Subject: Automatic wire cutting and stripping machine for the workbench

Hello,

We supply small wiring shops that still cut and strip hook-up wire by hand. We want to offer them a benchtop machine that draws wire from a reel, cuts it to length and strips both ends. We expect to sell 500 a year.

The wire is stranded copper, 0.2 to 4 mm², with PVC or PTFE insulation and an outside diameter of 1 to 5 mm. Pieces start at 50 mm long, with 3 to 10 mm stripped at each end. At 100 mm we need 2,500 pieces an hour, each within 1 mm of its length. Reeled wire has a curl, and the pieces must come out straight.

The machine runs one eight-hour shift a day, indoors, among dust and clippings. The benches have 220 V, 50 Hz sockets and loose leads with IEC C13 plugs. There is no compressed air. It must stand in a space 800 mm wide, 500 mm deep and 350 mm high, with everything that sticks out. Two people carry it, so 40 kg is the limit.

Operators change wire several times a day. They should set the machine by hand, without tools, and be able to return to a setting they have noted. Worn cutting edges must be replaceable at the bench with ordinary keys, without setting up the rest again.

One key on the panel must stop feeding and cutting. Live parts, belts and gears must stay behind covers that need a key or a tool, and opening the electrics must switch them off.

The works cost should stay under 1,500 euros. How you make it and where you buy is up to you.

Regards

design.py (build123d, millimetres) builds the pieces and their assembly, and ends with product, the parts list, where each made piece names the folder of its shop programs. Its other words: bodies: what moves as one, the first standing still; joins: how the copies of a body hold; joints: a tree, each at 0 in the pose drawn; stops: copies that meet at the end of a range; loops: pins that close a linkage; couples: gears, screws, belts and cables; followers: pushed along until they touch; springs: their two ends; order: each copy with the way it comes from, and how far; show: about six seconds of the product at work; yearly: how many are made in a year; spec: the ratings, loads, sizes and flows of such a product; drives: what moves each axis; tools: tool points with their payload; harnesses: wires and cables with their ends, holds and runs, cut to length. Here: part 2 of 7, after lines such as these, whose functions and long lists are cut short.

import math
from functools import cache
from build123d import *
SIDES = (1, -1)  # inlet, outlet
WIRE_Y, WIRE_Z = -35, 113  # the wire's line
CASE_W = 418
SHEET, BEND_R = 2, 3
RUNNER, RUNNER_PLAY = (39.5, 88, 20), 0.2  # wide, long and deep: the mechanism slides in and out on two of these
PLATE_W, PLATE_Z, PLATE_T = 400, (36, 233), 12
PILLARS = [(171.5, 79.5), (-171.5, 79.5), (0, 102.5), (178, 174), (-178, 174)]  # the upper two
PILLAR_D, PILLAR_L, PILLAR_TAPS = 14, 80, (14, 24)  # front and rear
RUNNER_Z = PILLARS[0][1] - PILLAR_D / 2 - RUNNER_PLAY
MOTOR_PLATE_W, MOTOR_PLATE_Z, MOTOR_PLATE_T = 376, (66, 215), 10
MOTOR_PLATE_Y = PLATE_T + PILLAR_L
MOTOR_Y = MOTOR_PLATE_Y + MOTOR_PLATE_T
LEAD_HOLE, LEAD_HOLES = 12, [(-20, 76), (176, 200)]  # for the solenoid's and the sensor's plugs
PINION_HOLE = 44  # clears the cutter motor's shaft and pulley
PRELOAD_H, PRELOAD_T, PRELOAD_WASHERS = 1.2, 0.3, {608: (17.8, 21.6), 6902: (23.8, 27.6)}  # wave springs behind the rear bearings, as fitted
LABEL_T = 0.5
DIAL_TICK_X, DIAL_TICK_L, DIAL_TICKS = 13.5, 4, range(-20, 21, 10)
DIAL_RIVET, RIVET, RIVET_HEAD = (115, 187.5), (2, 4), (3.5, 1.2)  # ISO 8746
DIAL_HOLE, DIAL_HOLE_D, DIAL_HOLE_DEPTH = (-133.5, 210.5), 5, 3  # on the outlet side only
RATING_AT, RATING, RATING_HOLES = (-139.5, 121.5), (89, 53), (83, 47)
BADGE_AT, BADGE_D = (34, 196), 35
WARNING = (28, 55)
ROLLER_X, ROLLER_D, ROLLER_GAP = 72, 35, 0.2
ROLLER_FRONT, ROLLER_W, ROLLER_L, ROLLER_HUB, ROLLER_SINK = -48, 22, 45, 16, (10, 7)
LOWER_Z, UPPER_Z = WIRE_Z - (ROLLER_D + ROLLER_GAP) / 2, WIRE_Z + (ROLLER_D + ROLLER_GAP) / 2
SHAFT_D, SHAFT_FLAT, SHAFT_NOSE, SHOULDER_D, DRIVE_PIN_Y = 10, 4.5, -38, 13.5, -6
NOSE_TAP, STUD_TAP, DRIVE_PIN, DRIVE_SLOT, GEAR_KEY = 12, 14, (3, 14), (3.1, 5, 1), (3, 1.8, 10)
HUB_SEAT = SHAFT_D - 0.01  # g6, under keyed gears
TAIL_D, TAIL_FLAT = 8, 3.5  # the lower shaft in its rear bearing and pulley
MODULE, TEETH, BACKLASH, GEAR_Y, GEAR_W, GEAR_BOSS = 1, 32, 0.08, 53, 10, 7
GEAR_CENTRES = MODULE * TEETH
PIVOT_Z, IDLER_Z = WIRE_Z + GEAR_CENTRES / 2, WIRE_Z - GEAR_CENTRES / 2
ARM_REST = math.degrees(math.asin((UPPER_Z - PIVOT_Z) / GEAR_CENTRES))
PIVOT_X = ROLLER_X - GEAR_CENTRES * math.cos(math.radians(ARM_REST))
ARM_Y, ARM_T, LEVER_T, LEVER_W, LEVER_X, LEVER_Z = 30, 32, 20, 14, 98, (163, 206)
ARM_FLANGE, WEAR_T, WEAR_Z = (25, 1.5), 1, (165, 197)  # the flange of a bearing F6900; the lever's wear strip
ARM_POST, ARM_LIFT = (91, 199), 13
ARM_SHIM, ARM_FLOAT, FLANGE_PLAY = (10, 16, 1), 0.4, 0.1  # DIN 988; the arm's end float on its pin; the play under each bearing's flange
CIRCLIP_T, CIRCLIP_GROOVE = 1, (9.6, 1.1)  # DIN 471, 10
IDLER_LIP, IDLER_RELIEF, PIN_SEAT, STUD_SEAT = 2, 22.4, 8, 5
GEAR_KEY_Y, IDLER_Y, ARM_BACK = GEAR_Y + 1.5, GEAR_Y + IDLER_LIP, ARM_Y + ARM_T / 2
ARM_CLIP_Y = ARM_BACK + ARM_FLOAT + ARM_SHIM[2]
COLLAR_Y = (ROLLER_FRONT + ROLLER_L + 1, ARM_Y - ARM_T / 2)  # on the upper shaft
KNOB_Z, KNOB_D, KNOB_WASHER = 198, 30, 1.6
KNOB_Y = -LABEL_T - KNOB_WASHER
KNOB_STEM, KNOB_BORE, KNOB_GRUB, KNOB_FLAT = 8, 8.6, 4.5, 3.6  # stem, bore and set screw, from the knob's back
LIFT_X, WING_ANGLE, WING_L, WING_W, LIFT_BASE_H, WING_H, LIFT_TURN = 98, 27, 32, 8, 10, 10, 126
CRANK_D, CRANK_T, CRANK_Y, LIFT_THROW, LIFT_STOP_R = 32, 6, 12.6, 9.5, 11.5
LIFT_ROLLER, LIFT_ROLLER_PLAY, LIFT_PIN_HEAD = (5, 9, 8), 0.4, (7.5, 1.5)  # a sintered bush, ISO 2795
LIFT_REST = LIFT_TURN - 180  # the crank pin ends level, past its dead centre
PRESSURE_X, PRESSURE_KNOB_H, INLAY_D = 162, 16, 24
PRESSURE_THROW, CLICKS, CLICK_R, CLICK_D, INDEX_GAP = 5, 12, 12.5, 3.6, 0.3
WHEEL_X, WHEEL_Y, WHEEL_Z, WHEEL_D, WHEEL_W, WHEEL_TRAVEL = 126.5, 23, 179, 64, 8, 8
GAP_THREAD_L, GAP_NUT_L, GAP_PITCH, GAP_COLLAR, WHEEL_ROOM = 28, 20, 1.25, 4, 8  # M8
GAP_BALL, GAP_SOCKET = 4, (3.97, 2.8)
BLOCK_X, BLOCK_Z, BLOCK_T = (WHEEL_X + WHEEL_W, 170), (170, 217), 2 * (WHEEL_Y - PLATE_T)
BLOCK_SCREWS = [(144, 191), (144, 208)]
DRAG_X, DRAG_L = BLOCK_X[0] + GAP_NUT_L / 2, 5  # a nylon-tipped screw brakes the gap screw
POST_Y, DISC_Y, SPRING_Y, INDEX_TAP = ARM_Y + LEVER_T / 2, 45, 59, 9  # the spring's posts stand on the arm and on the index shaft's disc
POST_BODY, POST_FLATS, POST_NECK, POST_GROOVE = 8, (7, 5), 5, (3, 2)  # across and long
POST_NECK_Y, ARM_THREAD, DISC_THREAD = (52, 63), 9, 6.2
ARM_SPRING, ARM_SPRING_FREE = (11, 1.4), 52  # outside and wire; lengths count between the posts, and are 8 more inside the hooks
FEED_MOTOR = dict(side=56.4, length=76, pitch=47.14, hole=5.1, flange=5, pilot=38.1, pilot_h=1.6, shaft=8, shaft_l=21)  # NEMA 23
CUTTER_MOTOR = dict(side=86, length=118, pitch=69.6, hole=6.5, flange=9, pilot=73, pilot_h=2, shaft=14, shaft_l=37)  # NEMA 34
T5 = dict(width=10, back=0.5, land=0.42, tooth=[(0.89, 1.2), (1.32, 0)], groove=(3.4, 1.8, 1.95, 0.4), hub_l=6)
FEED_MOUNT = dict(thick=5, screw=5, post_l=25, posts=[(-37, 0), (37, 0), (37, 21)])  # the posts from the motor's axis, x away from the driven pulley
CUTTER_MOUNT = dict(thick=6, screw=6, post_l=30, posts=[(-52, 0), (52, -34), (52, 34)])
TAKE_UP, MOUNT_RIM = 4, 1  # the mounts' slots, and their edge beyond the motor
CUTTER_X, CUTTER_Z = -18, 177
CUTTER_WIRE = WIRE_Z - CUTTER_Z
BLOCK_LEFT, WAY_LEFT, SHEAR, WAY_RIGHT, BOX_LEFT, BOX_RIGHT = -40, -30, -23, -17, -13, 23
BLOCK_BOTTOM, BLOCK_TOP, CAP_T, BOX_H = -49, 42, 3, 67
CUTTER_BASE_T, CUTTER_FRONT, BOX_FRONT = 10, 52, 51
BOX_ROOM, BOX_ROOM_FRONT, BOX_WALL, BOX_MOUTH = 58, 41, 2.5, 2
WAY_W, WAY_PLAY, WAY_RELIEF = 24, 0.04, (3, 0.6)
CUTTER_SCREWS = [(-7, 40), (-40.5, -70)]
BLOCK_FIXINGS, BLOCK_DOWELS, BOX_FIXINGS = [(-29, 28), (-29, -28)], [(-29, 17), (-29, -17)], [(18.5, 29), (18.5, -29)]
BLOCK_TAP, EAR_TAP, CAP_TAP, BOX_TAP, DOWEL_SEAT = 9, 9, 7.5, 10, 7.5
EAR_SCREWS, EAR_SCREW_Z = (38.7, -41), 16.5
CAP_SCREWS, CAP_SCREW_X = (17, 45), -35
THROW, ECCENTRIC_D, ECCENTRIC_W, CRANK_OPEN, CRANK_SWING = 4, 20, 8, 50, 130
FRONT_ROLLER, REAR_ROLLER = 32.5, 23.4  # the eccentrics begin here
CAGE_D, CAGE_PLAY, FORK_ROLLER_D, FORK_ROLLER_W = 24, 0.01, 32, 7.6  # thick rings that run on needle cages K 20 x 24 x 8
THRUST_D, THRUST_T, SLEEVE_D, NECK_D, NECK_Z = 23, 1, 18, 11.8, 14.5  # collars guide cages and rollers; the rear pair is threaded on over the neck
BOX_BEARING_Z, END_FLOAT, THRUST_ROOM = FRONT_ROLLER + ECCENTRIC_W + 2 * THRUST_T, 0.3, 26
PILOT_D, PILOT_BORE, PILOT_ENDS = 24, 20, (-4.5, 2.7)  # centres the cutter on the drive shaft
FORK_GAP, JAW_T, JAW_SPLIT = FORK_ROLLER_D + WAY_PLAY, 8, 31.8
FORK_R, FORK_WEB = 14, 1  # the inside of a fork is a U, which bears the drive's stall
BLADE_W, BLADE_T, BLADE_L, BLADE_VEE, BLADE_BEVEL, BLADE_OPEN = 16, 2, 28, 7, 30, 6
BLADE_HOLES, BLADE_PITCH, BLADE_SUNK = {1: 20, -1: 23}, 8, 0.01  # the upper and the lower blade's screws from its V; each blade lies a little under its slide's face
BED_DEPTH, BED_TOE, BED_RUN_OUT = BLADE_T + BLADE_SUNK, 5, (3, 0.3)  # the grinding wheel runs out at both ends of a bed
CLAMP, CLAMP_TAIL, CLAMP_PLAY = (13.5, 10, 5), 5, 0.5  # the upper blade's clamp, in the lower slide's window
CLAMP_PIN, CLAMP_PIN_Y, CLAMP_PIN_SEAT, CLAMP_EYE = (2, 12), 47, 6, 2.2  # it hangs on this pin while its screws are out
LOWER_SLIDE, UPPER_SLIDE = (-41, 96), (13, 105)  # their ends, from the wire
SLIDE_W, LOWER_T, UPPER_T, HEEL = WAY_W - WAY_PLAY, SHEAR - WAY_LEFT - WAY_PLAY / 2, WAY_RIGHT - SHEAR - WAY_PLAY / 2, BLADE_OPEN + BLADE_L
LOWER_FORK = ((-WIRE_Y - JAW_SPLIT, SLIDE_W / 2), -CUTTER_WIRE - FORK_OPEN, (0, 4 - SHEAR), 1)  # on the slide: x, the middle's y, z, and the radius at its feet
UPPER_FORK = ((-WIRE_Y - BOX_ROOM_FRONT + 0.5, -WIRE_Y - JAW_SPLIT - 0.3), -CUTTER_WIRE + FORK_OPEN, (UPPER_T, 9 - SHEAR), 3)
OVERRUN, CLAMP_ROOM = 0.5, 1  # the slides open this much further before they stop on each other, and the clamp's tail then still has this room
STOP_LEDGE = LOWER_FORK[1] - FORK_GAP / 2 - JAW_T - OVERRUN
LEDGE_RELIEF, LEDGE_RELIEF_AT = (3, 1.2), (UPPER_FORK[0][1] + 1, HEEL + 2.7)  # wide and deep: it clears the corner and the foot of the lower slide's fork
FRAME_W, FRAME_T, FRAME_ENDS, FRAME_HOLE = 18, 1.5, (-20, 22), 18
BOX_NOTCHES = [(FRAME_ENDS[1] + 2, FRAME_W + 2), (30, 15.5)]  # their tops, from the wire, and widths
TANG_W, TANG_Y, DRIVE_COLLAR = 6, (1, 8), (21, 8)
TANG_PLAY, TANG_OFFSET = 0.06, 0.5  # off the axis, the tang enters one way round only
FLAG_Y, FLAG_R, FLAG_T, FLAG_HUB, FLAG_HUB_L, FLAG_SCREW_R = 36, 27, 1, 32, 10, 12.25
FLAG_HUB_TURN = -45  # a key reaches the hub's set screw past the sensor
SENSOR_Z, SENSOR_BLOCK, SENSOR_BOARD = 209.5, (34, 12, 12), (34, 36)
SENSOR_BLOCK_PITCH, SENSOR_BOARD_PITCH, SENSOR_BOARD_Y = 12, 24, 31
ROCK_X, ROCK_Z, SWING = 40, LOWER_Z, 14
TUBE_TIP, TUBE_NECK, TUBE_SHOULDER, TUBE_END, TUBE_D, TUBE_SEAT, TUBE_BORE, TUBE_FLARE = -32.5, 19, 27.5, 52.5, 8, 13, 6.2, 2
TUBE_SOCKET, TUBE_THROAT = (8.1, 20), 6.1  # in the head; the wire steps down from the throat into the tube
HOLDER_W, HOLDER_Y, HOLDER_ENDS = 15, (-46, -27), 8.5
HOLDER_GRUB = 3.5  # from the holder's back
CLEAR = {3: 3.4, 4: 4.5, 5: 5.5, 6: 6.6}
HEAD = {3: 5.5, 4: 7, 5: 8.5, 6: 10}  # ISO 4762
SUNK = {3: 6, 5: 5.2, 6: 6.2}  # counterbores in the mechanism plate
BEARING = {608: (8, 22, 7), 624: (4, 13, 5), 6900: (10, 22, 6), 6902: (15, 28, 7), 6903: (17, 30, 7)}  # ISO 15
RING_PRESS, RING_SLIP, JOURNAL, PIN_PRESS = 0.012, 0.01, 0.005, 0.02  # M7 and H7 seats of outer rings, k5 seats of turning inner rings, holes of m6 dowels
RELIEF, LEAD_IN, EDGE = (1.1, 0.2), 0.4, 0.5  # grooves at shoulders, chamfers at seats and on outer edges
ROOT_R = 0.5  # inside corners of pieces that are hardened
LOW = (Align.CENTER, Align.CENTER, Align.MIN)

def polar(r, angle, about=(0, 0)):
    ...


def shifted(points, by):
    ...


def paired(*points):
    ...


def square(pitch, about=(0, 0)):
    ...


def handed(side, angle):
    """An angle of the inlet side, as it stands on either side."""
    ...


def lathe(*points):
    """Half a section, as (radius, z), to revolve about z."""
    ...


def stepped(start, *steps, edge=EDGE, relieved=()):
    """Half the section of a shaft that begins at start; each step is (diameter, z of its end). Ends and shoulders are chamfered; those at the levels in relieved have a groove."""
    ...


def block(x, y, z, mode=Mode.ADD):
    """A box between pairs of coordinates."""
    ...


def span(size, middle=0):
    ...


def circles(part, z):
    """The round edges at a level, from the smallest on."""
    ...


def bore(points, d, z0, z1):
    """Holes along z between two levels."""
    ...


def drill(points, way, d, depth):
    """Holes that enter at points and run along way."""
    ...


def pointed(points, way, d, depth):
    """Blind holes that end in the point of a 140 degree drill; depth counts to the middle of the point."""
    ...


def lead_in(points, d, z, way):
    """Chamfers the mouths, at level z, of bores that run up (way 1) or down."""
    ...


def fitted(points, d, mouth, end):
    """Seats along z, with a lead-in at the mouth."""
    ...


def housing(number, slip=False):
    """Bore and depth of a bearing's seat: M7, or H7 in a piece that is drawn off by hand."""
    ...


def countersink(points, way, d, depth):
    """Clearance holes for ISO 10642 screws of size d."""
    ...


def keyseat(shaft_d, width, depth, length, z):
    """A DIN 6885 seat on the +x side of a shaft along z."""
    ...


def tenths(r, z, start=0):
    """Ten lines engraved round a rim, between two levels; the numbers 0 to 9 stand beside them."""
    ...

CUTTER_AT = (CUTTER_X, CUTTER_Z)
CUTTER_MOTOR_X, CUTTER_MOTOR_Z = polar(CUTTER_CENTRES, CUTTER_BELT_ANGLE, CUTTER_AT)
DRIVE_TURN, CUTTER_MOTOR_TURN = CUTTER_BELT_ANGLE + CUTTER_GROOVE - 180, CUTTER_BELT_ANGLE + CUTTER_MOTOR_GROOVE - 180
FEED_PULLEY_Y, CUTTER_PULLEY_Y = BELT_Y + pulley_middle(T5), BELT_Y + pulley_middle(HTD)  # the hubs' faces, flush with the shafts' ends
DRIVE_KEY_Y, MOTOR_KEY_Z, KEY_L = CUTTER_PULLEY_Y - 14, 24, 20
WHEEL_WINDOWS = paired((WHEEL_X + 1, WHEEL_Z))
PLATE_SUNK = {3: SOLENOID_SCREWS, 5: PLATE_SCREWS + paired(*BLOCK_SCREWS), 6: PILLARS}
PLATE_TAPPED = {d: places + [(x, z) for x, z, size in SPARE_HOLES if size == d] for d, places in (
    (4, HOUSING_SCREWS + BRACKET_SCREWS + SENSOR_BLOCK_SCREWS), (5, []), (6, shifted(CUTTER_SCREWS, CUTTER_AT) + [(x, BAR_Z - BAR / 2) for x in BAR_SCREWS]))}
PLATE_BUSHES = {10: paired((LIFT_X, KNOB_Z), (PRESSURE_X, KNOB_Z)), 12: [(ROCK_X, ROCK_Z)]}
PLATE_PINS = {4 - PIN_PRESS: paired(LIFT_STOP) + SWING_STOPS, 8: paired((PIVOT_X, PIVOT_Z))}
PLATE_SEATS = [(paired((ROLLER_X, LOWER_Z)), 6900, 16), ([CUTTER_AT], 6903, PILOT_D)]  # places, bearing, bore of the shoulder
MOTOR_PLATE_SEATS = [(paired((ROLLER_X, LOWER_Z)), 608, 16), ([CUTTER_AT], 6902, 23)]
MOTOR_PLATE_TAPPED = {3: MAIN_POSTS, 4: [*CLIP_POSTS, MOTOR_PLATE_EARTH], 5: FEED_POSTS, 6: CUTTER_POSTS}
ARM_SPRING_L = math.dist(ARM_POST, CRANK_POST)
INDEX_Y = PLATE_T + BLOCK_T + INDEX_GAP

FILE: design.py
# ======================================================================================== Plates
def make_mechanism_plate():
    """Its face lies on z = 0; x and y are the machine's x and z."""
    rear = -PLATE_T
    with BuildPart() as plate:
        block(span(PLATE_W), PLATE_Z, (rear, 0))
        chamfer(plate.edges().group_by(Axis.Z)[-1], EDGE)
        for d, places in PLATE_SUNK.items():
            with Locations(*places):
                CounterBoreHole(CLEAR[d] / 2, (HEAD[d] + 1) / 2, SUNK[d])
        for d, places in PLATE_TAPPED.items():
            bore(places, d, rear, 0)
        for places, number, mouth in PLATE_SEATS:
            bore(places, mouth, rear, 0)
            fitted(places, housing(number)[0], rear, rear + BEARING[number][2])
        lead_in([CUTTER_AT], PILOT_D, 0, -1)
        for d, places in PLATE_BUSHES.items():  # ISO 3547
            fitted(places, d, rear, 0)
        for d, places in PLATE_PINS.items():
            fitted(places, d, rear, rear + PIN_SEAT + 1)
        bore(paired(DIAL_RIVET), RIVET[0], -RIVET[1] - 0.5, 0)
        bore([DIAL_HOLE], DIAL_HOLE_D, -DIAL_HOLE_DEPTH, 0)
        with BuildSketch():
            for s in SIDES:  # the upper shafts swing in these
                SlotArc(Edge.make_three_point_arc(*[polar(GEAR_CENTRES, handed(s, a), (s * PIVOT_X, PIVOT_Z)) for a in (2, 12, 22)]), 15)
            with Locations(*WHEEL_WINDOWS):
                RectangleRounded(WHEEL_W + WHEEL_TRAVEL + 2, 56, 2.2)
        extrude(amount=rear, mode=Mode.SUBTRACT)
        with BuildSketch(Plane.XY.offset(rear)):  # room for the gap wheels
            with Locations(*WHEEL_WINDOWS):
                RectangleRounded(WHEEL_W + WHEEL_TRAVEL + 6, WHEEL_D, 4.5)
        extrude(amount=WHEEL_ROOM, mode=Mode.SUBTRACT)
    return plate.part


def make_motor_plate():
    """Its front lies on z = 0; x and y are the machine's x and z."""
    rear = -MOTOR_PLATE_T
    with BuildPart() as plate:
        with BuildSketch():
            with Locations((0, sum(MOTOR_PLATE_Z) / 2)):
                RectangleRounded(MOTOR_PLATE_W, MOTOR_PLATE_Z[1] - MOTOR_PLATE_Z[0], 5)
            with Locations(*paired((CASE_W / 2 - SHEET, RUNNER_Z + RUNNER_PLAY))):  # it rides on the runners
                RectangleRounded(2 * (RUNNER[0] + 1), RUNNER[2], 0.8, align=(Align.CENTER, Align.MAX), mode=Mode.SUBTRACT)
        extrude(amount=rear)
        bore([(CUTTER_MOTOR_X, CUTTER_MOTOR_Z)], PINION_HOLE, rear, 0)
        bore(PILLARS, CLEAR[6], rear, 0)
        for d, places in MOTOR_PLATE_TAPPED.items():
            bore(places, d, rear, 0)
        fitted(LEAD_HOLES, LEAD_HOLE, 0, rear)
        lead_in(LEAD_HOLES, LEAD_HOLE, rear, 1)
        fitted(paired((PIVOT_X, PIVOT_Z)), SHAFT_D, 0, rear)  # the pivot pins locate the plate
        bore(paired((PIVOT_X, IDLER_Z)), CLEAR[5], rear, 0)
        fitted(paired((PIVOT_X, IDLER_Z)), SHAFT_D, 0, -STUD_SEAT)
        for places, number, mouth in MOTOR_PLATE_SEATS:
            bore(places, mouth, rear, 0)
            fitted(places, housing(number, slip=True)[0], 0, -BEARING[number][2] - PRELOAD_H)
    return plate.part


def motor_mount(motor, thick, screw, post_l, posts):
    """A NEMA 23 or 34 face, with an ear on each post; the ears are slotted along x to tension the belt."""
    side = round(motor["side"]) + 2 * MOUNT_RIM
    with BuildPart() as mount:
        with BuildSketch():
            RectangleRounded(side, side, 2)
            for x, y in posts:
                with Locations((x / 2, y)):
                    RectangleRounded(abs(x) + TAKE_UP + 3 * screw, side - 2 * posts[-1][1], 3)
            Circle(motor["pilot"] / 2 + 0.1, mode=Mode.SUBTRACT)
            with Locations(*posts):
                SlotCenterToCenter(TAKE_UP, CLEAR[screw], mode=Mode.SUBTRACT)
        extrude(amount=thick / 2, both=True)
        bore(square(motor["pitch"]), screw, *span(thick))
    return mount.part


def make_feed_motor_mount():
    return motor_mount(FEED_MOTOR, **FEED_MOUNT)


def make_cutter_motor_mount():
    return motor_mount(CUTTER_MOTOR, **CUTTER_MOUNT)


def make_pillar():
    with BuildPart() as pillar:
        revolve(stepped(0, (PILLAR_D, PILLAR_L)), Axis.Z)
        bore([(0, 0)], 6, 0, PILLAR_TAPS[0])
        bore([(0, 0)], 6, PILLAR_L - PILLAR_TAPS[1], PILLAR_L)
    return pillar.part


@cache
def make_inlet_dial_plate():
    """Its origin is the middle of the gap wheel's window."""
    middle = (-WHEEL_X - 1, -WHEEL_Z)
    corners = [(64, 166, 8), (94.5, 166, 2), (109, 149.5, 1), (145, 149.5, 1), (154.5, 166, 2), (185.5, 166, 8), (185.5, 217, 3), (163.5, 217, 3), (153.5, 226.5, 2), (64, 226.5, 9)]
    with BuildPart() as dial:
        with BuildSketch() as outline:
            Polygon(*shifted([c[:2] for c in corners], middle), align=None)
            for x, y, r in corners:
                fillet(outline.vertices().sort_by_distance((x + middle[0], y + middle[1], 0))[0], r)
            RectangleRounded(WHEEL_W + WHEEL_TRAVEL + 2.4, 47, 1, mode=Mode.SUBTRACT)
        extrude(amount=LABEL_T)
        bore(shifted([(LIFT_X, KNOB_Z), (PRESSURE_X, KNOB_Z)], middle), 10, 0, LABEL_T)
        bore(shifted([DIAL_RIVET], middle), RIVET[0] + 0.3, 0, LABEL_T)
        with Locations(*[(DIAL_TICK_X, y, LABEL_T) for y in DIAL_TICKS]):  # the gap wheel's scale
            Box(DIAL_TICK_L, 0.2, 0.6, mode=Mode.SUBTRACT)
        with Locations((PRESSURE_X + middle[0], KNOB_Z + KNOB_D / 2 + 2.5 + middle[1], LABEL_T)):  # the pressure knob's number is read here
            Box(0.2, 3, 0.6, mode=Mode.SUBTRACT)
    return dial.part


def make_outlet_dial_plate():
    with BuildPart() as dial:
        add(make_inlet_dial_plate())
        mirror(about=Plane.YZ, mode=Mode.REPLACE)
        bore(shifted([DIAL_HOLE], (WHEEL_X + 1, -WHEEL_Z)), DIAL_HOLE_D, 0, LABEL_T)
    return dial.part


def make_rating_plate():
    with BuildPart() as plate:
        with BuildSketch():
            RectangleRounded(*RATING, 1)
            with GridLocations(*RATING_HOLES, 2, 2):
                Circle(1, mode=Mode.SUBTRACT)
        extrude(amount=LABEL_T)
    return plate.part


def make_warning_plate():
    with BuildPart() as plate:
        with BuildSketch():
            RectangleRounded(*WARNING, 1)
        extrude(amount=LABEL_T)
    return plate.part


def make_badge():
    with BuildPart() as badge:
        Cylinder(BADGE_D / 2, LABEL_T, align=LOW)
    return badge.part


# ======================================================================================== Feed units
def make_feed_roller():
    """Its front face lies on z = 0. The tread is finely knurled."""
    nose = SHAFT_NOSE - ROLLER_FRONT
    with BuildPart() as roller:
        revolve(stepped(0, (ROLLER_D, ROLLER_W), (ROLLER_HUB, ROLLER_L)), Axis.Z)
        fillet(circles(roller, ROLLER_W)[0], 1)
        fitted([(0, 0)], ROLLER_SINK[0], 0, ROLLER_SINK[1])
        fitted([(0, 0)], SHAFT_D, ROLLER_L, nose)
        fillet([circles(roller, z)[0] for z in (ROLLER_SINK[1], nose)], ROOT_R)
        bore([(0, 0)], CLEAR[5], 0, nose)
        with BuildSketch(Plane.YZ):  # takes the drive pin
            with Locations((0, ROLLER_L)):
                RectangleRounded(DRIVE_SLOT[0], 2 * DRIVE_SLOT[1], DRIVE_SLOT[2])
        extrude(amount=ROLLER_HUB, both=True, mode=Mode.SUBTRACT)
    return roller.part


def roller_shaft(*steps, relieved):
    """z is the machine's y."""
    with BuildPart() as shaft:
        revolve(stepped(SHAFT_NOSE, *steps, relieved=relieved), Axis.Z)
        bore([(0, 0)], 5, SHAFT_NOSE, SHAFT_NOSE + NOSE_TAP)
        drill([(-SHAFT_D, 0, DRIVE_PIN_Y)], (1, 0, 0), DRIVE_PIN[0], 2 * SHAFT_D)
        keyseat(SHAFT_D, *GEAR_KEY, GEAR_KEY_Y)
    return shaft.part


def clip_groove(z, d=HUB_SEAT):
    """Steps of a 10 mm shaft up to and through a DIN 471 groove that begins at z."""
    return (d, z), (CIRCLIP_GROOVE[0], z + CIRCLIP_GROOVE[1])


def make_lower_shaft():
    with BuildPart() as shaft:
        add(roller_shaft((SHAFT_D - 0.03, 4), (SHAFT_D + JOURNAL, PLATE_T), (SHOULDER_D, GEAR_Y - GEAR_BOSS), *clip_groove(GEAR_Y + GEAR_W), (HUB_SEAT, MOTOR_PLATE_Y),
                         (TAIL_D + JOURNAL, MOTOR_PLATE_Y + BEARING[608][2]), (TAIL_D - 0.01, FEED_PULLEY_Y), relieved=(PLATE_T, GEAR_Y - GEAR_BOSS, MOTOR_PLATE_Y)))
        block((TAIL_FLAT, TAIL_D), span(TAIL_D), (FEED_PULLEY_Y - T5["hub_l"], FEED_PULLEY_Y), Mode.SUBTRACT)  # for the pulley's set screw
    return shaft.part


def make_upper_shaft():
    return roller_shaft((SHAFT_D - 0.03, COLLAR_Y[0]), (SHOULDER_D, COLLAR_Y[1]), (SHAFT_D + JOURNAL, GEAR_Y - GEAR_BOSS), *clip_groove(GEAR_Y + GEAR_W), (HUB_SEAT, GEAR_Y + GEAR_W + 3), relieved=COLLAR_Y)


@cache
def gear_outline():
    """Involute teeth of 20 degrees, one of them on +x."""
    pitch = MODULE * TEETH / 2
    base, tip, root = pitch * math.cos(math.radians(20)), pitch + MODULE, pitch - 1.25 * MODULE

    def half_tooth(r):
        roll, at_pitch = math.acos(min(1, base / r)), math.radians(20)
        return math.degrees((math.pi * MODULE / 2 - BACKLASH) / (2 * pitch) + math.tan(at_pitch) - at_pitch - math.tan(roll) + roll)

    radii = [base + (tip - base) * k / 4 for k in range(5)]
    with BuildSketch() as outline:
        with BuildLine():
            for k in range(TEETH):
                at, step = 360 * k / TEETH, 360 / TEETH
                for s in SIDES:
                    Line(polar(root, at + s * half_tooth(base)), polar(base, at + s * half_tooth(base)))
                    Spline(*[polar(r, at + s * half_tooth(r)) for r in radii])
                ThreePointArc(polar(tip, at - half_tooth(tip)), polar(tip, at), polar(tip, at + half_tooth(tip)))
                ThreePointArc(polar(root, at + half_tooth(base)), polar(root, at + step / 2), polar(root, at + step - half_tooth(base)))
        make_face()
    return outline.sketch


def make_roller_gear():
    with BuildPart() as gear:
        extrude(gear_outline(), amount=GEAR_W)
        revolve(lathe((0, 0), (9, 0), (9, 1 - GEAR_BOSS), (7.1, 1 - GEAR_BOSS), (7.1, -GEAR_BOSS), (0, -GEAR_BOSS)), Axis.Z)
        fillet([circles(gear, z)[0] for z in (0, 1 - GEAR_BOSS)], ROOT_R)
        fitted([(0, 0)], SHAFT_D, -GEAR_BOSS, GEAR_W)
        block((0, SHAFT_D / 2 + 1.4), span(3), (-GEAR_BOSS, GEAR_W), Mode.SUBTRACT)  # DIN 6885 keyway
    return gear.part


def make_idler_gear():
    with BuildPart() as gear:
        extrude(gear_outline(), amount=GEAR_W)
        bore([(0, 0)], 18, 0, GEAR_W)
        fitted([(0, 0)], housing(6900)[0], GEAR_W, IDLER_LIP)
        bore([(0, 0)], IDLER_RELIEF, IDLER_LIP, IDLER_LIP + RELIEF[0])  # run-out for the grinding wheel
    return gear.part


def make_pivot_pin():
    """z is the machine's y. It is pressed in up to its collar; the arm and the pivot idler then slide on, and circlips keep them."""
    groove = CIRCLIP_GROOVE[1]
    with BuildPart() as pin:
        revolve(stepped(PLATE_T - PIN_SEAT + 0.5, (8.03, PLATE_T), (ARM_SHIM[1], COLLAR_Y[1]), *clip_groove(ARM_CLIP_Y + CIRCLIP_T - groove, SHAFT_D - 0.04),
                        *clip_groove(IDLER_Y - groove), *clip_groove(IDLER_Y + BEARING[6900][2]), (SHAFT_D - 0.02, MOTOR_Y), relieved=(PLATE_T, COLLAR_Y[1])), Axis.Z)
    return pin.part


def make_idler_stud():
    """z is the machine's y."""
    end = MOTOR_PLATE_Y + STUD_SEAT - 0.5
    with BuildPart() as stud:
        revolve(stepped(IDLER_Y - 2.5, *clip_groove(IDLER_Y - 1.1, SHAFT_D), (SHAFT_D, IDLER_Y + 6), (SHOULDER_D, MOTOR_PLATE_Y), (SHAFT_D - 0.02, end), relieved=(IDLER_Y + 6, MOTOR_PLATE_Y)), Axis.Z)
        bore([(0, 0)], 5, end - STUD_TAP, end)
    return stud.part


def make_roller_arm():
    """A bell crank about the origin: the upper roller's flanged bearings slip into one bore in its short leg; gap screw, lift roller and spring act on its long one."""
    pivot, face = (-PIVOT_X, -PIVOT_Z), LEVER_X - WEAR_T
    seat, floor = polar(GEAR_CENTRES, ARM_REST), ARM_T / 2 - ARM_FLANGE[1] - FLANGE_PLAY
    with BuildPart() as arm:
        with BuildSketch():
            with Locations(polar(GEAR_CENTRES / 2, ARM_REST)):
                SlotCenterToCenter(GEAR_CENTRES, 28, rotation=ARM_REST)
        extrude(amount=ARM_T / 2, both=True)
        with BuildSketch() as lever:
            Polygon(*shifted([(ROLLER_X - 12, UPPER_Z), (ROLLER_X + 12, UPPER_Z), (face, LEVER_Z[0]), (face, LEVER_Z[1]),
                              (LEVER_X - LEVER_W, LEVER_Z[1]), (LEVER_X - LEVER_W, LEVER_Z[0] + 10)], pivot), align=None)
            fillet(lever.vertices().sort_by(Axis.Y)[2:4], 10)
            fillet(lever.vertices().group_by(Axis.Y)[-1], 3)
        extrude(amount=LEVER_T / 2, both=True)
        fillet([e for e in arm.edges().filter_by(Axis.Z) if abs(e.length - LEVER_T) < 0.01 and abs(math.dist(tuple(e.center())[:2], seat) - 14) < 1], 6.5)
        bore([(0, 0)], 12, *span(ARM_T))
        bore([seat], housing(6900, slip=True)[0], *span(ARM_T))
        for s in SIDES:
            lead_in([(0, 0)], 12, s * ARM_T / 2, -s)
            bore([seat], ARM_FLANGE[0] + 0.4, s * ARM_T / 2, s * floor)
            lead_in([seat], housing(6900, slip=True)[0], s * floor, -s)
        bore(shifted([ARM_POST], pivot), 5, *span(LEVER_T))
    return arm.part


def make_arm_spacer():
    """Between the inner rings of an arm's bearings: the rear one is pressed home on it, and no force passes through the balls."""
    length = ARM_T - 2 * BEARING[6900][2]
    with BuildPart() as spacer:
        revolve(stepped(0, (SHOULDER_D, length), edge=0.2), Axis.Z)
        bore([(0, 0)], SHAFT_D + 0.1, 0, length)
    return spacer.part


def make_wear_strip():
    """Hard strip on the arm's lever, under the gap screw's ball and the lift roller."""
    with BuildPart() as strip:
        with BuildSketch():
            RectangleRounded(LEVER_T, WEAR_Z[1] - WEAR_Z[0], 1)
        extrude(amount=WEAR_T / 2, both=True)
    return strip.part


def hook_post(seat_y, thread_l):
    """Its shoulder lies on z = 0, at seat_y in the machine. A groove keeps the spring's hook in its plane."""
    (top, end), (near, far) = [y - seat_y for y in POST_NECK_Y], span(POST_GROOVE[1], SPRING_Y - seat_y)
    with BuildPart() as post:
        revolve(stepped(-thread_l, (5, -1.2), (3.8, 0), (POST_BODY, top), (POST_NECK, near), (POST_GROOVE[0], far), (POST_NECK, end)), Axis.Z)
        for s in SIDES:  # spanner flats
            block((s * POST_FLATS[0] / 2, s * POST_BODY), span(POST_BODY), (top - POST_FLATS[1], top), Mode.SUBTRACT)
    return post.part


def make_spring_post():
    return hook_post(POST_Y, ARM_THREAD)


def make_crank_post():
    return hook_post(DISC_Y, DISC_THREAD)


def make_lift_crank():
    """z is the machine's y; the crank pin stands on +x."""
    end = KNOB_Y - KNOB_STEM
    slot_end = LIFT_TURN / 2 - math.degrees(0.2 / LIFT_STOP_R)
    with BuildPart() as crank:
        revolve(stepped(end, (7.96, CRANK_Y), (CRANK_D, CRANK_Y + CRANK_T), relieved=[CRANK_Y]), Axis.Z)
        fitted([(LIFT_THROW, 0)], LIFT_ROLLER[0] - PIN_PRESS, CRANK_Y + CRANK_T, CRANK_Y)
        with BuildSketch(Plane.XY.offset(CRANK_Y)):  # the stop pin runs in this
            SlotArc(Edge.make_three_point_arc(*[polar(LIFT_STOP_R, 180 + a) for a in (-slot_end, 0, slot_end)]), 4.4)
        extrude(amount=CRANK_T, mode=Mode.SUBTRACT)
        for s in SIDES:  # a flat for the knob's set screw on either side of the machine
            with Locations(Rot(0, 0, s * (LIFT_REST + WING_ANGLE))):
                block((KNOB_FLAT, 5), span(8), (end, KNOB_Y - 1), Mode.SUBTRACT)
    return crank.part


def make_lift_pin():
    """It is pressed into the crank until its end is flush; its head keeps the roller on."""
    neck = CRANK_T + LIFT_ROLLER[2] + LIFT_ROLLER_PLAY
    with BuildPart() as pin:
        revolve(stepped(0, (LIFT_ROLLER[0], neck), (LIFT_PIN_HEAD[0], neck + LIFT_PIN_HEAD[1]), edge=LEAD_IN, relieved=[neck]), Axis.Z)
    return pin.part


def knob_seat():
    """The stem's bore, and the set screw's thread on -x."""
    fitted([(0, 0)], 8, 0, KNOB_BORE)
    drill([(0, 0, KNOB_GRUB)], (-1, 0, 0), 4, KNOB_D)


def make_lift_knob():
    with BuildPart() as knob:
        Cylinder(KNOB_D / 2, LIFT_BASE_H, align=LOW)
        chamfer(knob.edges().group_by(Axis.Z)[0], EDGE)
        with BuildSketch(Plane.XY.offset(LIFT_BASE_H)) as wing:
            with Locations(((WING_L - KNOB_D / 2 + 1.5) / 2, 0)):
                Rectangle(WING_L + KNOB_D / 2 - 1.5, WING_W)
            fillet(wing.vertices().group_by(Axis.X)[-1], 3)
        extrude(amount=WING_H)
        chamfer(knob.edges().group_by(Axis.Z)[-1], EDGE)
        knob_seat()
    return knob.part


def make_pressure_knob():
    """The rim is knurled."""
    with BuildPart() as knob:
        revolve(stepped(0, (KNOB_D, PRESSURE_KNOB_H), edge=0.8), Axis.Z)
        bore([(0, 0)], INLAY_D + 0.4, PRESSURE_KNOB_H - LABEL_T, PRESSURE_KNOB_H)
        knob_seat()
    return knob.part


def make_knob_inlay():
    """It has a line for each click; the numbers 1 to 12 stand beside them."""
    with BuildPart() as inlay:
        Cylinder(INLAY_D / 2, LABEL_T, align=LOW)
        with Locations((0, 0, LABEL_T)):
            with PolarLocations(INLAY_D / 2 - 1, CLICKS):
                Box(3, 0.3, 0.6, mode=Mode.SUBTRACT)
    return inlay.part


def make_index_shaft():
    """z is the machine's y; the spring's post stands on +x."""
    end = KNOB_Y - KNOB_STEM
    with BuildPart() as shaft:
        revolve(stepped(end, (7.96, INDEX_Y), (CRANK_D, DISC_Y), relieved=[INDEX_Y]), Axis.Z)
        bore([(PRESSURE_THROW, 0)], 5, DISC_Y - INDEX_TAP, DISC_Y)
        with Locations((0, 0, INDEX_Y)):
            with PolarLocations(CLICK_R, CLICKS):
                Cone(CLICK_D / 2, 0, CLICK_D / 2, align=LOW, mode=Mode.SUBTRACT)
        block((-5, -KNOB_FLAT), span(8), (end, KNOB_Y - 1), Mode.SUBTRACT)
    return shaft.part


def make_control_block():
    """The gap screw's nut and the index shaft's bearing; its origin is on that shaft, halfway through."""
    origin = (-PRESSURE_X, -KNOB_Z)
    with BuildPart() as body:
        block([x - PRESSURE_X for x in BLOCK_X], [z - KNOB_Z for z in BLOCK_Z], span(BLOCK_T))
        fitted([(0, 0)], 10, *span(BLOCK_T))
        lead_in([(0, 0)], 10, BLOCK_T / 2, -1)
        bore([(0, CLICK_R)], 8, *span(BLOCK_T))
        bore(shifted(BLOCK_SCREWS, origin), 5, *span(BLOCK_T))
        drill([(BLOCK_X[0] - PRESSURE_X, WHEEL_Z - KNOB_Z, 0)], (1, 0, 0), 8, GAP_NUT_L)
        drill([(BLOCK_X[1] - PRESSURE_X, WHEEL_Z - KNOB_Z, 0)], (-1, 0, 0), 9, BLOCK_X[1] - BLOCK_X[0] - GAP_NUT_L)
        drill([(DRAG_X - PRESSURE_X, BLOCK_Z[0] - KNOB_Z, 0)], (0, 1, 0), 4, WHEEL_Z - BLOCK_Z[0])
    return body.part


def make_gap_screw():
    """z runs outward from the wheel's inner face. A hard ball, pressed into its tip, bears on the arm."""
    tip = LEVER_X - WHEEL_X + GAP_BALL - GAP_SOCKET[1]
    with BuildPart() as screw:
        revolve(lathe((0, tip), (2.7, tip), (3, tip + 0.3), (3, -GAP_COLLAR), (6, -GAP_COLLAR), (6, 0), (5.02, 0), (5.02, WHEEL_W - 1.2), (4.8, WHEEL_W - 0.5), (3.1, WHEEL_W - 0.5), (3.1, WHEEL_W + 2), (4, WHEEL_W + 3),
                      (4, WHEEL_W + GAP_THREAD_L - 1), (3, WHEEL_W + GAP_THREAD_L), (0, WHEEL_W + GAP_THREAD_L)), Axis.Z)
        bore([(0, 0)], GAP_SOCKET[0], tip, tip + GAP_SOCKET[1])
    return screw.part


def make_gap_wheel():
    """The rim's inner half is knurled; its outer half is divided, and read at the middle line of the dial plate's scale."""
    with BuildPart() as wheel:
        revolve(stepped(0, (WHEEL_D, WHEEL_W), edge=1.2), Axis.Z)
        tenths(WHEEL_D / 2, (WHEEL_W / 2, WHEEL_W), 90)
        fitted([(0, 0)], 10, 0, WHEEL_W)
    return wheel.part


def coil(outer, wire, length):
    with BuildPart() as spring:
        Cylinder(outer / 2, length, align=LOW)
        bore([(0, 0)], outer - 2 * wire, 0, length)
    return spring.part


def make_arm_spring():
    """An extension spring, hooked over two posts."""
    return coil(*ARM_SPRING, ARM_SPRING_L - POST_NECK)


# ======================================================================================== Cutter
def make_cutter_base():
    top = BLOCK_TOP + CAP_T + 1
    (upper_x, _), lower = CUTTER_SCREWS
    toe = polar(6.5, -45, lower)
    knee = (toe[0] - toe[1] - BOX_H / 2, -BOX_H / 2)
    with BuildPart() as base:
        with BuildSketch() as outline:
            Polygon((BLOCK_LEFT, top), (BLOCK_LEFT, lower[1]), toe, knee, (BOX_RIGHT, -BOX_H / 2), (BOX_RIGHT, BOX_H / 2),
                    (upper_x + 12, BOX_H / 2), (upper_x + 12, top), align=None)
            fillet(outline.vertices().group_by(Axis.Y)[-1], 5)
            for corner in ((upper_x + 12, BOX_H / 2), knee):
                fillet(outline.vertices().sort_by_distance(corner)[0], 4.5)
            with Locations(lower):
                Circle(6.6)
            fillet(outline.vertices().sort_by_distance((BLOCK_LEFT, lower[1] + 6.6, 0))[0], 4.5)
        extrude(amount=CUTTER_BASE_T)
        bore(CUTTER_SCREWS, CLEAR[6], 0, CUTTER_BASE_T)
        fitted([(0, 0)], PILOT_D, 0, CUTTER_BASE_T)
        fitted([(0, 0)], housing(6902)[0], CUTTER_BASE_T, CUTTER_BASE_T - BEARING[6902][2])
        fitted(BLOCK_DOWELS, 4 - PIN_PRESS, 0, CUTTER_BASE_T)
        for places, d in ((BLOCK_FIXINGS, 5), (BOX_FIXINGS, 4)):
            bore(places, CLEAR[d], 0, CUTTER_BASE_T)
            bore(places, HEAD[d] + 0.5, 0, d + 0.5)
    return base.part


def make_pilot_ring():
    """z as on the cutter. It is pressed into the mechanism plate, and the cutter base slips over its nose."""
    with BuildPart() as ring:
        revolve(stepped(PILOT_ENDS[0], (PILOT_D + 0.03, -RELIEF[0]), (PILOT_D - 2 * RELIEF[1], 0), (PILOT_D - 0.02, PILOT_ENDS[1]), edge=LEAD_IN), Axis.Z)
        bore([(0, 0)], PILOT_BORE, *PILOT_ENDS)
    return ring.part

def make_cutter_block():
    """The slides' way is a channel, open toward the drive box."""
    lifted = shifted([polar(GEAR_CENTRES, 180 - ARM_REST - ARM_LIFT, (-PIVOT_X, PIVOT_Z))], (-CUTTER_X, -CUTTER_Z))[0]
    with BuildPart() as body:
        with BuildSketch(Plane.XY.offset(CUTTER_BASE_T)):
            with Locations((BLOCK_LEFT, BLOCK_BOTTOM)):
                Rectangle(WAY_RIGHT - BLOCK_LEFT, BLOCK_TOP - BLOCK_BOTTOM, align=Align.MIN)
            with Locations((lifted[0], lifted[1] - 10)):  # clears the upper outlet roller
                SlotCenterToCenter(20, ROLLER_D + 2, rotation=90, mode=Mode.SUBTRACT)
        extrude(amount=CUTTER_FRONT - CUTTER_BASE_T)
        block((WAY_LEFT, WAY_RIGHT), (BLOCK_BOTTOM, BLOCK_TOP), span(WAY_W, -WIRE_Y), Mode.SUBTRACT)
        with BuildSketch(Plane.XZ.offset(-BLOCK_TOP)):  # run-outs for the grinding wheel, which also lead the oil down
            with Locations(*[(WAY_LEFT, z) for z in span(WAY_W - WAY_RELIEF[0] - 0.3, -WIRE_Y)]):
                RectangleRounded(2 * WAY_RELIEF[1], WAY_RELIEF[0], ROOT_R)
        extrude(amount=BLOCK_TOP - BLOCK_BOTTOM, mode=Mode.SUBTRACT)
        for places, d, depth in ((BLOCK_FIXINGS, 5, BLOCK_TAP), (BLOCK_DOWELS, 4, DOWEL_SEAT)):
            pointed([(x, y, CUTTER_BASE_T) for x, y in places], (0, 0, 1), d, depth)
        lead_in(BLOCK_DOWELS, 4, CUTTER_BASE_T, 1)
        pointed([(WAY_RIGHT, y, EAR_SCREW_Z) for y in EAR_SCREWS], (-1, 0, 0), 4, EAR_TAP)
        pointed([(CAP_SCREW_X, BLOCK_TOP, z) for z in CAP_SCREWS], (0, -1, 0), 3, CAP_TAP)
    return body.part


def make_drive_box():
    """Its hardened side closes the way; it houses the eccentrics, whose front bearing floats in it."""
    floor = BOX_BEARING_Z + BEARING[6900][2] + END_FLOAT
    with BuildPart() as box:
        with BuildSketch(Plane.XY.offset(CUTTER_BASE_T)) as outline:
            with Locations((WAY_RIGHT, BLOCK_BOTTOM)):
                Rectangle(BOX_LEFT - WAY_RIGHT, BLOCK_TOP + CAP_T - BLOCK_BOTTOM, align=Align.MIN)
            with Locations((WAY_RIGHT, -BOX_H / 2)):
                Rectangle(BOX_RIGHT - WAY_RIGHT, BOX_H, align=Align.MIN)
            fillet(outline.vertices().group_by(Axis.X)[-1], 1.5)
        extrude(amount=BOX_FRONT - CUTTER_BASE_T)
        with BuildSketch(Plane.XY.offset(CUTTER_BASE_T)) as room:
            with Locations((WAY_RIGHT, -BOX_ROOM / 2)):
                Rectangle(BOX_RIGHT - BOX_WALL - WAY_RIGHT, BOX_ROOM, align=Align.MIN)
            fillet(room.vertices().group_by(Axis.X)[-1], 11)
            with Locations(*[(WAY_RIGHT, y) for y in span(BOX_ROOM)]):  # chamfers clear the upper fork's feet
                RegularPolygon(BOX_MOUTH, 4)
        extrude(amount=BOX_ROOM_FRONT - CUTTER_BASE_T, mode=Mode.SUBTRACT)
        bore([(0, 0)], THRUST_ROOM, BOX_ROOM_FRONT, BOX_BEARING_Z)
        fitted([(0, 0)], housing(6900, slip=True)[0], BOX_BEARING_Z, floor)
        bore([(0, 0)], 17, BOX_ROOM_FRONT, floor + 0.5)
        bore(BOX_FIXINGS, 4, CUTTER_BASE_T, CUTTER_BASE_T + BOX_TAP)
        countersink([(BOX_LEFT, y, EAR_SCREW_Z) for y in EAR_SCREWS], (-1, 0, 0), 4, BOX_LEFT - WAY_RIGHT)
        with BuildSketch(Plane.YZ.offset(WAY_RIGHT)):  # the centring frame and the heads of the upper blade's screws pass here
            with Locations((CUTTER_WIRE, -WIRE_Y)):
                for top, width in BOX_NOTCHES:
                    RectangleRounded(2 * top, width, 2.5)
        extrude(amount=BOX_LEFT - WAY_RIGHT, mode=Mode.SUBTRACT)
    return box.part


def make_cutter_cap():
    """x as on the cutter, y rearward."""
    with BuildPart() as cap:
        block((BLOCK_LEFT, WAY_RIGHT), (-CUTTER_FRONT, -CUTTER_BASE_T), (0, CAP_T))
        countersink([(CAP_SCREW_X, -z, CAP_T) for z in CAP_SCREWS], (0, 0, -1), 3, CAP_T)
        bore([(SHEAR, WIRE_Y)], 3, 0, CAP_T)  # oil hole
    return cap.part


def blade_screws(way):
    return [(x, way * (BLADE_OPEN + BLADE_HOLES[way])) for x in span(BLADE_PITCH)]


def fork(x, middle, z, foot):
    """A U that stands on z[0]; its jaws sweep into the web with nearly the roller's radius."""
    width = FORK_GAP + 2 * JAW_T
    with BuildSketch(Plane.YZ.offset(x[0])) as jaws:
        with Locations((middle, z[0])):
            Rectangle(width, z[1] - z[0], align=(Align.CENTER, Align.MIN))
            Rectangle(width + 2 * foot + 0.4, 1, align=(Align.CENTER, Align.MAX))
        fillet(jaws.vertices().group_by(Axis.Y)[1].sort_by(Axis.X)[1:3], foot)
        with Locations((middle, z[0] + FORK_WEB)):
            RectangleRounded(FORK_GAP, 2 * width, FORK_R, align=(Align.CENTER, Align.MIN), mode=Mode.SUBTRACT)
    extrude(jaws.sketch, amount=x[1] - x[0])


def blade_bed(way):
    """The bed of the upper blade (way 1) or the lower."""
    length, middle = HEEL + BED_TOE - BED_RUN_OUT[0], way * (HEEL - BED_TOE) / 2
    with BuildSketch() as bed:
        with Locations((0, middle)):
            Rectangle(BLADE_W, length)
    extrude(bed.sketch, amount=way * BED_DEPTH, mode=Mode.SUBTRACT)
    with BuildSketch() as run_out:
        with Locations(*[(0, y) for y in span(length, middle)]):
            SlotCenterToCenter(BLADE_W, BED_RUN_OUT[0])
    extrude(run_out.sketch, amount=way * (BED_DEPTH + BED_RUN_OUT[1]), mode=Mode.SUBTRACT)


def make_lower_slide():
    """Its origin is the wire's centre on the shear plane, with the blades open: x rearward, y up, z toward the inlet."""
    tail = CLAMP_PIN_Y + OVERRUN + CLAMP_ROOM - CLAMP_PLAY
    with BuildPart() as slide:
        block(span(SLIDE_W), LOWER_SLIDE, (-LOWER_T, 0))
        fork(*LOWER_FORK)
        blade_bed(-1)
        with BuildSketch():  # the wire and the upper blade's clamp pass here
            with Locations((0, (HEEL - 12) / 2)):
                RectangleRounded(CLAMP[0] + 2 * CLAMP_PLAY, HEEL + 11, 3.2)
            with Locations((0, tail / 2)):
                SlotCenterToCenter(tail, CLAMP_TAIL + 2 * CLAMP_PLAY, rotation=90)
        extrude(amount=-LOWER_T, mode=Mode.SUBTRACT)
        bore(blade_screws(-1), 3, -LOWER_T, 0)
    return slide.part


def make_upper_slide():
    """Its origin is that of the lower slide."""
    with BuildPart() as slide:
        with BuildSketch():
            with Locations((-SLIDE_W / 2, UPPER_SLIDE[0])):
                Rectangle(SLIDE_W, UPPER_SLIDE[1] - UPPER_SLIDE[0], align=Align.MIN)
            with Locations((UPPER_FORK[0][1], STOP_LEDGE)):  # the lower slide's fork passes here, and stops on the ledge if the drive overruns its zero
                Rectangle(WAY_W, UPPER_SLIDE[1], align=Align.MIN, mode=Mode.SUBTRACT)
        extrude(amount=UPPER_T)
        bore([LEDGE_RELIEF_AT], LEDGE_RELIEF[0], 0, UPPER_T)
        with BuildSketch():
            with Locations(*shifted([LEDGE_RELIEF_AT], (WAY_W / 2, 0))):
                SlotCenterToCenter(WAY_W, LEDGE_RELIEF[0])
        extrude(amount=LEDGE_RELIEF[1], mode=Mode.SUBTRACT)
        fork(*UPPER_FORK)
        blade_bed(1)
        bore(blade_screws(1), CLEAR[3], 0, UPPER_T)
        bore([(x, FRAME_HOLE) for x in span(BLADE_PITCH)], 3, 0, UPPER_T)
        pointed([(0, CLAMP_PIN_Y, 0)], (0, 0, 1), CLAMP_PIN[0], CLAMP_PIN_SEAT + EDGE)
    return slide.part


def make_blade_clamp():
    """x and y are the upper slide's. The upper blade's screws go into it from the inlet side, through slide and blade."""
    screws = blade_screws(1)
    middle = screws[0][1]
    with BuildPart() as clamp:
        with BuildSketch() as outline:
            with Locations((0, middle)):
                Rectangle(*CLAMP[:2])
            with Locations((0, (middle + CLAMP_PIN_Y) / 2)):
                SlotCenterToCenter(CLAMP_PIN_Y - middle, CLAMP_TAIL, rotation=90)
            fillet(outline.vertices().filter_by_position(Axis.Y, *span(CLAMP[1] + 1, middle)), 1.5)
        extrude(amount=CLAMP[2])
        bore(screws, 3, 0, CLAMP[2])
        bore([(0, CLAMP_PIN_Y)], CLAMP_EYE, 0, CLAMP[2])
    return clamp.part


def blade_outline(stock=0):
    """stock lies on the flanks and the heel, which are ground."""
    with BuildSketch() as outline:
        with Locations((0, BLADE_VEE)):
            Rectangle(BLADE_W - WAY_PLAY + 2 * stock, BLADE_L + BLADE_VEE + stock, align=(Align.CENTER, Align.MAX))
        chamfer(outline.vertices().group_by(Axis.Y)[0], 2.5 + 2 * stock)
    return outline.sketch


def blade_slots():
    """Each takes a screw at one end in the upper slide, at the other in the lower."""
    near, far = BLADE_HOLES.values()
    with BuildSketch() as slots:
        with Locations(*[(x, -(near + far) / 2) for x in span(BLADE_PITCH)]):
            SlotCenterToCenter(far - near, CLEAR[3], rotation=90)
    return slots.sketch


def make_blade():
    """The root of the V is the origin; the flat face that shears lies on z = 0."""
    setback = BLADE_T / math.tan(math.radians(BLADE_BEVEL)) * math.sqrt(2)
    with BuildPart() as blade:
        extrude(blade_outline(), amount=BLADE_T)
        with BuildSketch() as vee:
            Polygon((0, 0), (BLADE_W, BLADE_W), (-BLADE_W, BLADE_W), align=None)
        extrude(vee.sketch, amount=math.hypot(setback, BLADE_T), dir=(0, -setback, BLADE_T), mode=Mode.SUBTRACT)
        extrude(blade_slots(), amount=BLADE_T, mode=Mode.SUBTRACT)
    return blade.part


def make_centring_frame():
    """Rides on the upper slide; as the blades open, its V lifts the wire off the lower edge."""
    mouth, half = 1 - BLADE_OPEN, FRAME_W / 2 - 2.5
    with BuildPart() as frame:
        with BuildSketch() as outline:
            with Locations((0, sum(FRAME_ENDS) / 2)):
                Rectangle(FRAME_W, FRAME_ENDS[1] - FRAME_ENDS[0])
            Polygon((0, mouth), (half, mouth + half), (half, UPPER_SLIDE[0]), (-half, UPPER_SLIDE[0]), (-half, mouth + half), align=None, mode=Mode.SUBTRACT)
            fillet(outline.vertices(), 1)
        extrude(amount=FRAME_T)
        bore([(x, FRAME_HOLE) for x in span(BLADE_PITCH)], CLEAR[3], 0, FRAME_T)
    return frame.part


def eccentric_core():
    """What lies on the shaft's own axis."""
    start, shoulder, r = 0.5 - TANG_Y[1], FRONT_ROLLER + ECCENTRIC_W, (BEARING[6902][0] + JOURNAL) / 2
    with BuildPart() as core:
        revolve(lathe((0, start), (r - EDGE, start), (r, start + EDGE), (r, NECK_Z), (0, NECK_Z)), Axis.Z)
        revolve(stepped(0, (NECK_D, shoulder), (SHAFT_D + JOURNAL, BOX_BEARING_Z + BEARING[6900][2]), relieved=[shoulder]), Axis.Z)
        with Locations((0, 0, REAR_ROLLER + ECCENTRIC_W)):  # the collar between the rollers
            Cylinder(THRUST_D / 2, FRONT_ROLLER - REAR_ROLLER - ECCENTRIC_W, align=LOW)
    return core.part


def make_eccentric_shaft():
    """z as on the cutter; the front eccentric stands on +x."""
    with BuildPart() as shaft:
        add(eccentric_core())
        with Locations((THROW, 0, FRONT_ROLLER), (-THROW, 0, REAR_ROLLER)):
            Cylinder((ECCENTRIC_D - CAGE_PLAY) / 2, ECCENTRIC_W, align=LOW)
        for s in SIDES:
            block(span(16), (TANG_OFFSET + s * (TANG_W - TANG_PLAY) / 2, s * 8), (-TANG_Y[1], 0), Mode.SUBTRACT)
    return shaft.part


def make_fork_roller():
    """Its bore is the needles' outer track; its rim rolls in a slide's fork."""
    with BuildPart() as roller:
        revolve(stepped(0, (FORK_ROLLER_D, FORK_ROLLER_W), edge=0.3), Axis.Z)
        bore([(0, 0)], CAGE_D, 0, FORK_ROLLER_W)
    return roller.part


def thrust_piece(journal, hub, length):
    """Its flange lies on z = 0, against an eccentric; its hub bears on a bearing's inner ring."""
    with BuildPart() as piece:
        Cylinder(THRUST_D / 2, THRUST_T, align=LOW)
        Cylinder(hub / 2, length, align=LOW)
        bore([(0, 0)], journal + 0.1, 0, length)
    return piece.part


def make_thrust_sleeve():
    return thrust_piece(BEARING[6902][0], SLEEVE_D, REAR_ROLLER - CUTTER_BASE_T)


def make_thrust_collar():
    return thrust_piece(SHAFT_D, SHOULDER_D, 2 * THRUST_T)


def make_drive_shaft():
    """z is the machine's y. The slot takes the eccentric shaft's tang."""
    with BuildPart() as shaft:
        revolve(stepped(TANG_Y[0], (17 + JOURNAL, PLATE_T), (DRIVE_COLLAR[0], PLATE_T + DRIVE_COLLAR[1]), (16.97, MOTOR_PLATE_Y), (15 + JOURNAL, MOTOR_PLATE_Y + BEARING[6902][2]), (14.99, CUTTER_PULLEY_Y),
                        relieved=(PLATE_T, PLATE_T + DRIVE_COLLAR[1], MOTOR_PLATE_Y)), Axis.Z)
        keyseat(15, 5, 3, KEY_L, DRIVE_KEY_Y)
        with BuildSketch(Plane.YZ.rotated((0, 0, DRIVE_TURN - CRANK_OPEN))):
            with Locations((-TANG_OFFSET, 0)):
                RectangleRounded(TANG_W, 2 * TANG_Y[1], ROOT_R)
        extrude(amount=DRIVE_COLLAR[0] / 2, both=True, mode=Mode.SUBTRACT)
    return shaft.part


def make_flag_hub():
    with BuildPart() as hub:
        revolve(stepped(0, (FLAG_HUB, FLAG_HUB_L)), Axis.Z)
        fitted([(0, 0)], 17, 0, FLAG_HUB_L)
        bore([(0, y) for y in span(2 * FLAG_SCREW_R)], 3, 0, FLAG_HUB_L)
        drill([(0, 0, FLAG_HUB_L / 2)], (1, 0, 0), 4, FLAG_HUB)
    return hub.part


def make_home_flag():
    """The sector's edge lies on +x, in the sensor's beam when the blades are open; it shades the beam through the whole stroke."""
    with BuildPart() as flag:
        with BuildSketch():
            Circle(FLAG_R)
            Polygon((0, 0), *[polar(2 * FLAG_R, a) for a in (0, 70, CRANK_SWING + 10)], align=None, mode=Mode.INTERSECT)
            Circle(FLAG_HUB / 2)
        extrude(amount=FLAG_T)
        bore([(0, 0)], 17.5, 0, FLAG_T)
        bore([polar(FLAG_SCREW_R, FLAG_HUB_TURN + s * 90) for s in SIDES], CLEAR[3], 0, FLAG_T)
    return flag.part


def make_sensor_block():
    """The sensor's board lies on z = 0; y runs rearward from the plate."""
    w, d, h = SENSOR_BLOCK
    with BuildPart() as body:
        block(span(w), (0, d), (-h, 0))
        drill([(x, 0, -h / 2) for x in span(SENSOR_BLOCK_PITCH)], (0, 1, 0), CLEAR[4], d)
        bore([(x, d / 2) for x in span(SENSOR_BOARD_PITCH)], 3, -h, 0)
    return body.part


# ======================================================================================== Guides
def make_guide_tube():
    """A length of drawn tube; z is the machine's x."""
    with BuildPart() as tube:
        with BuildSketch(Plane.XY.offset(TUBE_TIP)):
            Circle(TUBE_D / 2)
            Circle(TUBE_BORE / 2, mode=Mode.SUBTRACT)
        extrude(amount=TUBE_NECK + TUBE_SOCKET[1] - TUBE_TIP)
    return tube.part


def make_tube_head():
    """Holds the guide tube and leads the wire into it; z is the machine's x."""
    seat = (TUBE_SEAT - 0.04) / 2
    with BuildPart() as head:
        revolve(lathe((TUBE_THROAT / 2, TUBE_NECK), (TUBE_D / 2 + 0.5, TUBE_NECK), (seat, TUBE_SHOULDER), (seat, TUBE_END - EDGE), (seat - EDGE, TUBE_END),
                      (TUBE_THROAT / 2 + TUBE_FLARE, TUBE_END), (TUBE_THROAT / 2, TUBE_END - TUBE_FLARE)), Axis.Z)
        bore([(0, 0)], TUBE_SOCKET[0], TUBE_NECK, TUBE_NECK + TUBE_SOCKET[1])
    return head.part


def make_tube_holder():
    """Its origin is on the rock shaft, at its back."""
    rise, depth = WIRE_Z - ROCK_Z, HOLDER_Y[1] - HOLDER_Y[0]
    with BuildPart() as holder:
        block(span(HOLDER_W), (-HOLDER_ENDS, rise + HOLDER_ENDS), (0, depth))
        fillet(holder.edges().filter_by(Axis.X).group_by(Axis.Y)[-1].sort_by(Axis.Z)[-1], 5)
        drill([(-HOLDER_W / 2, rise, HOLDER_Y[1] - WIRE_Y)], (1, 0, 0), TUBE_SEAT, HOLDER_W)
        bore([(0, rise)], 4, HOLDER_Y[1] - WIRE_Y, depth)
        fitted([(0, 0)], 8, 0, depth)
        drill([(0, 0, HOLDER_GRUB)], (0, -1, 0), 4, HOLDER_ENDS)  # set screw on the shaft's flat
    return holder.part
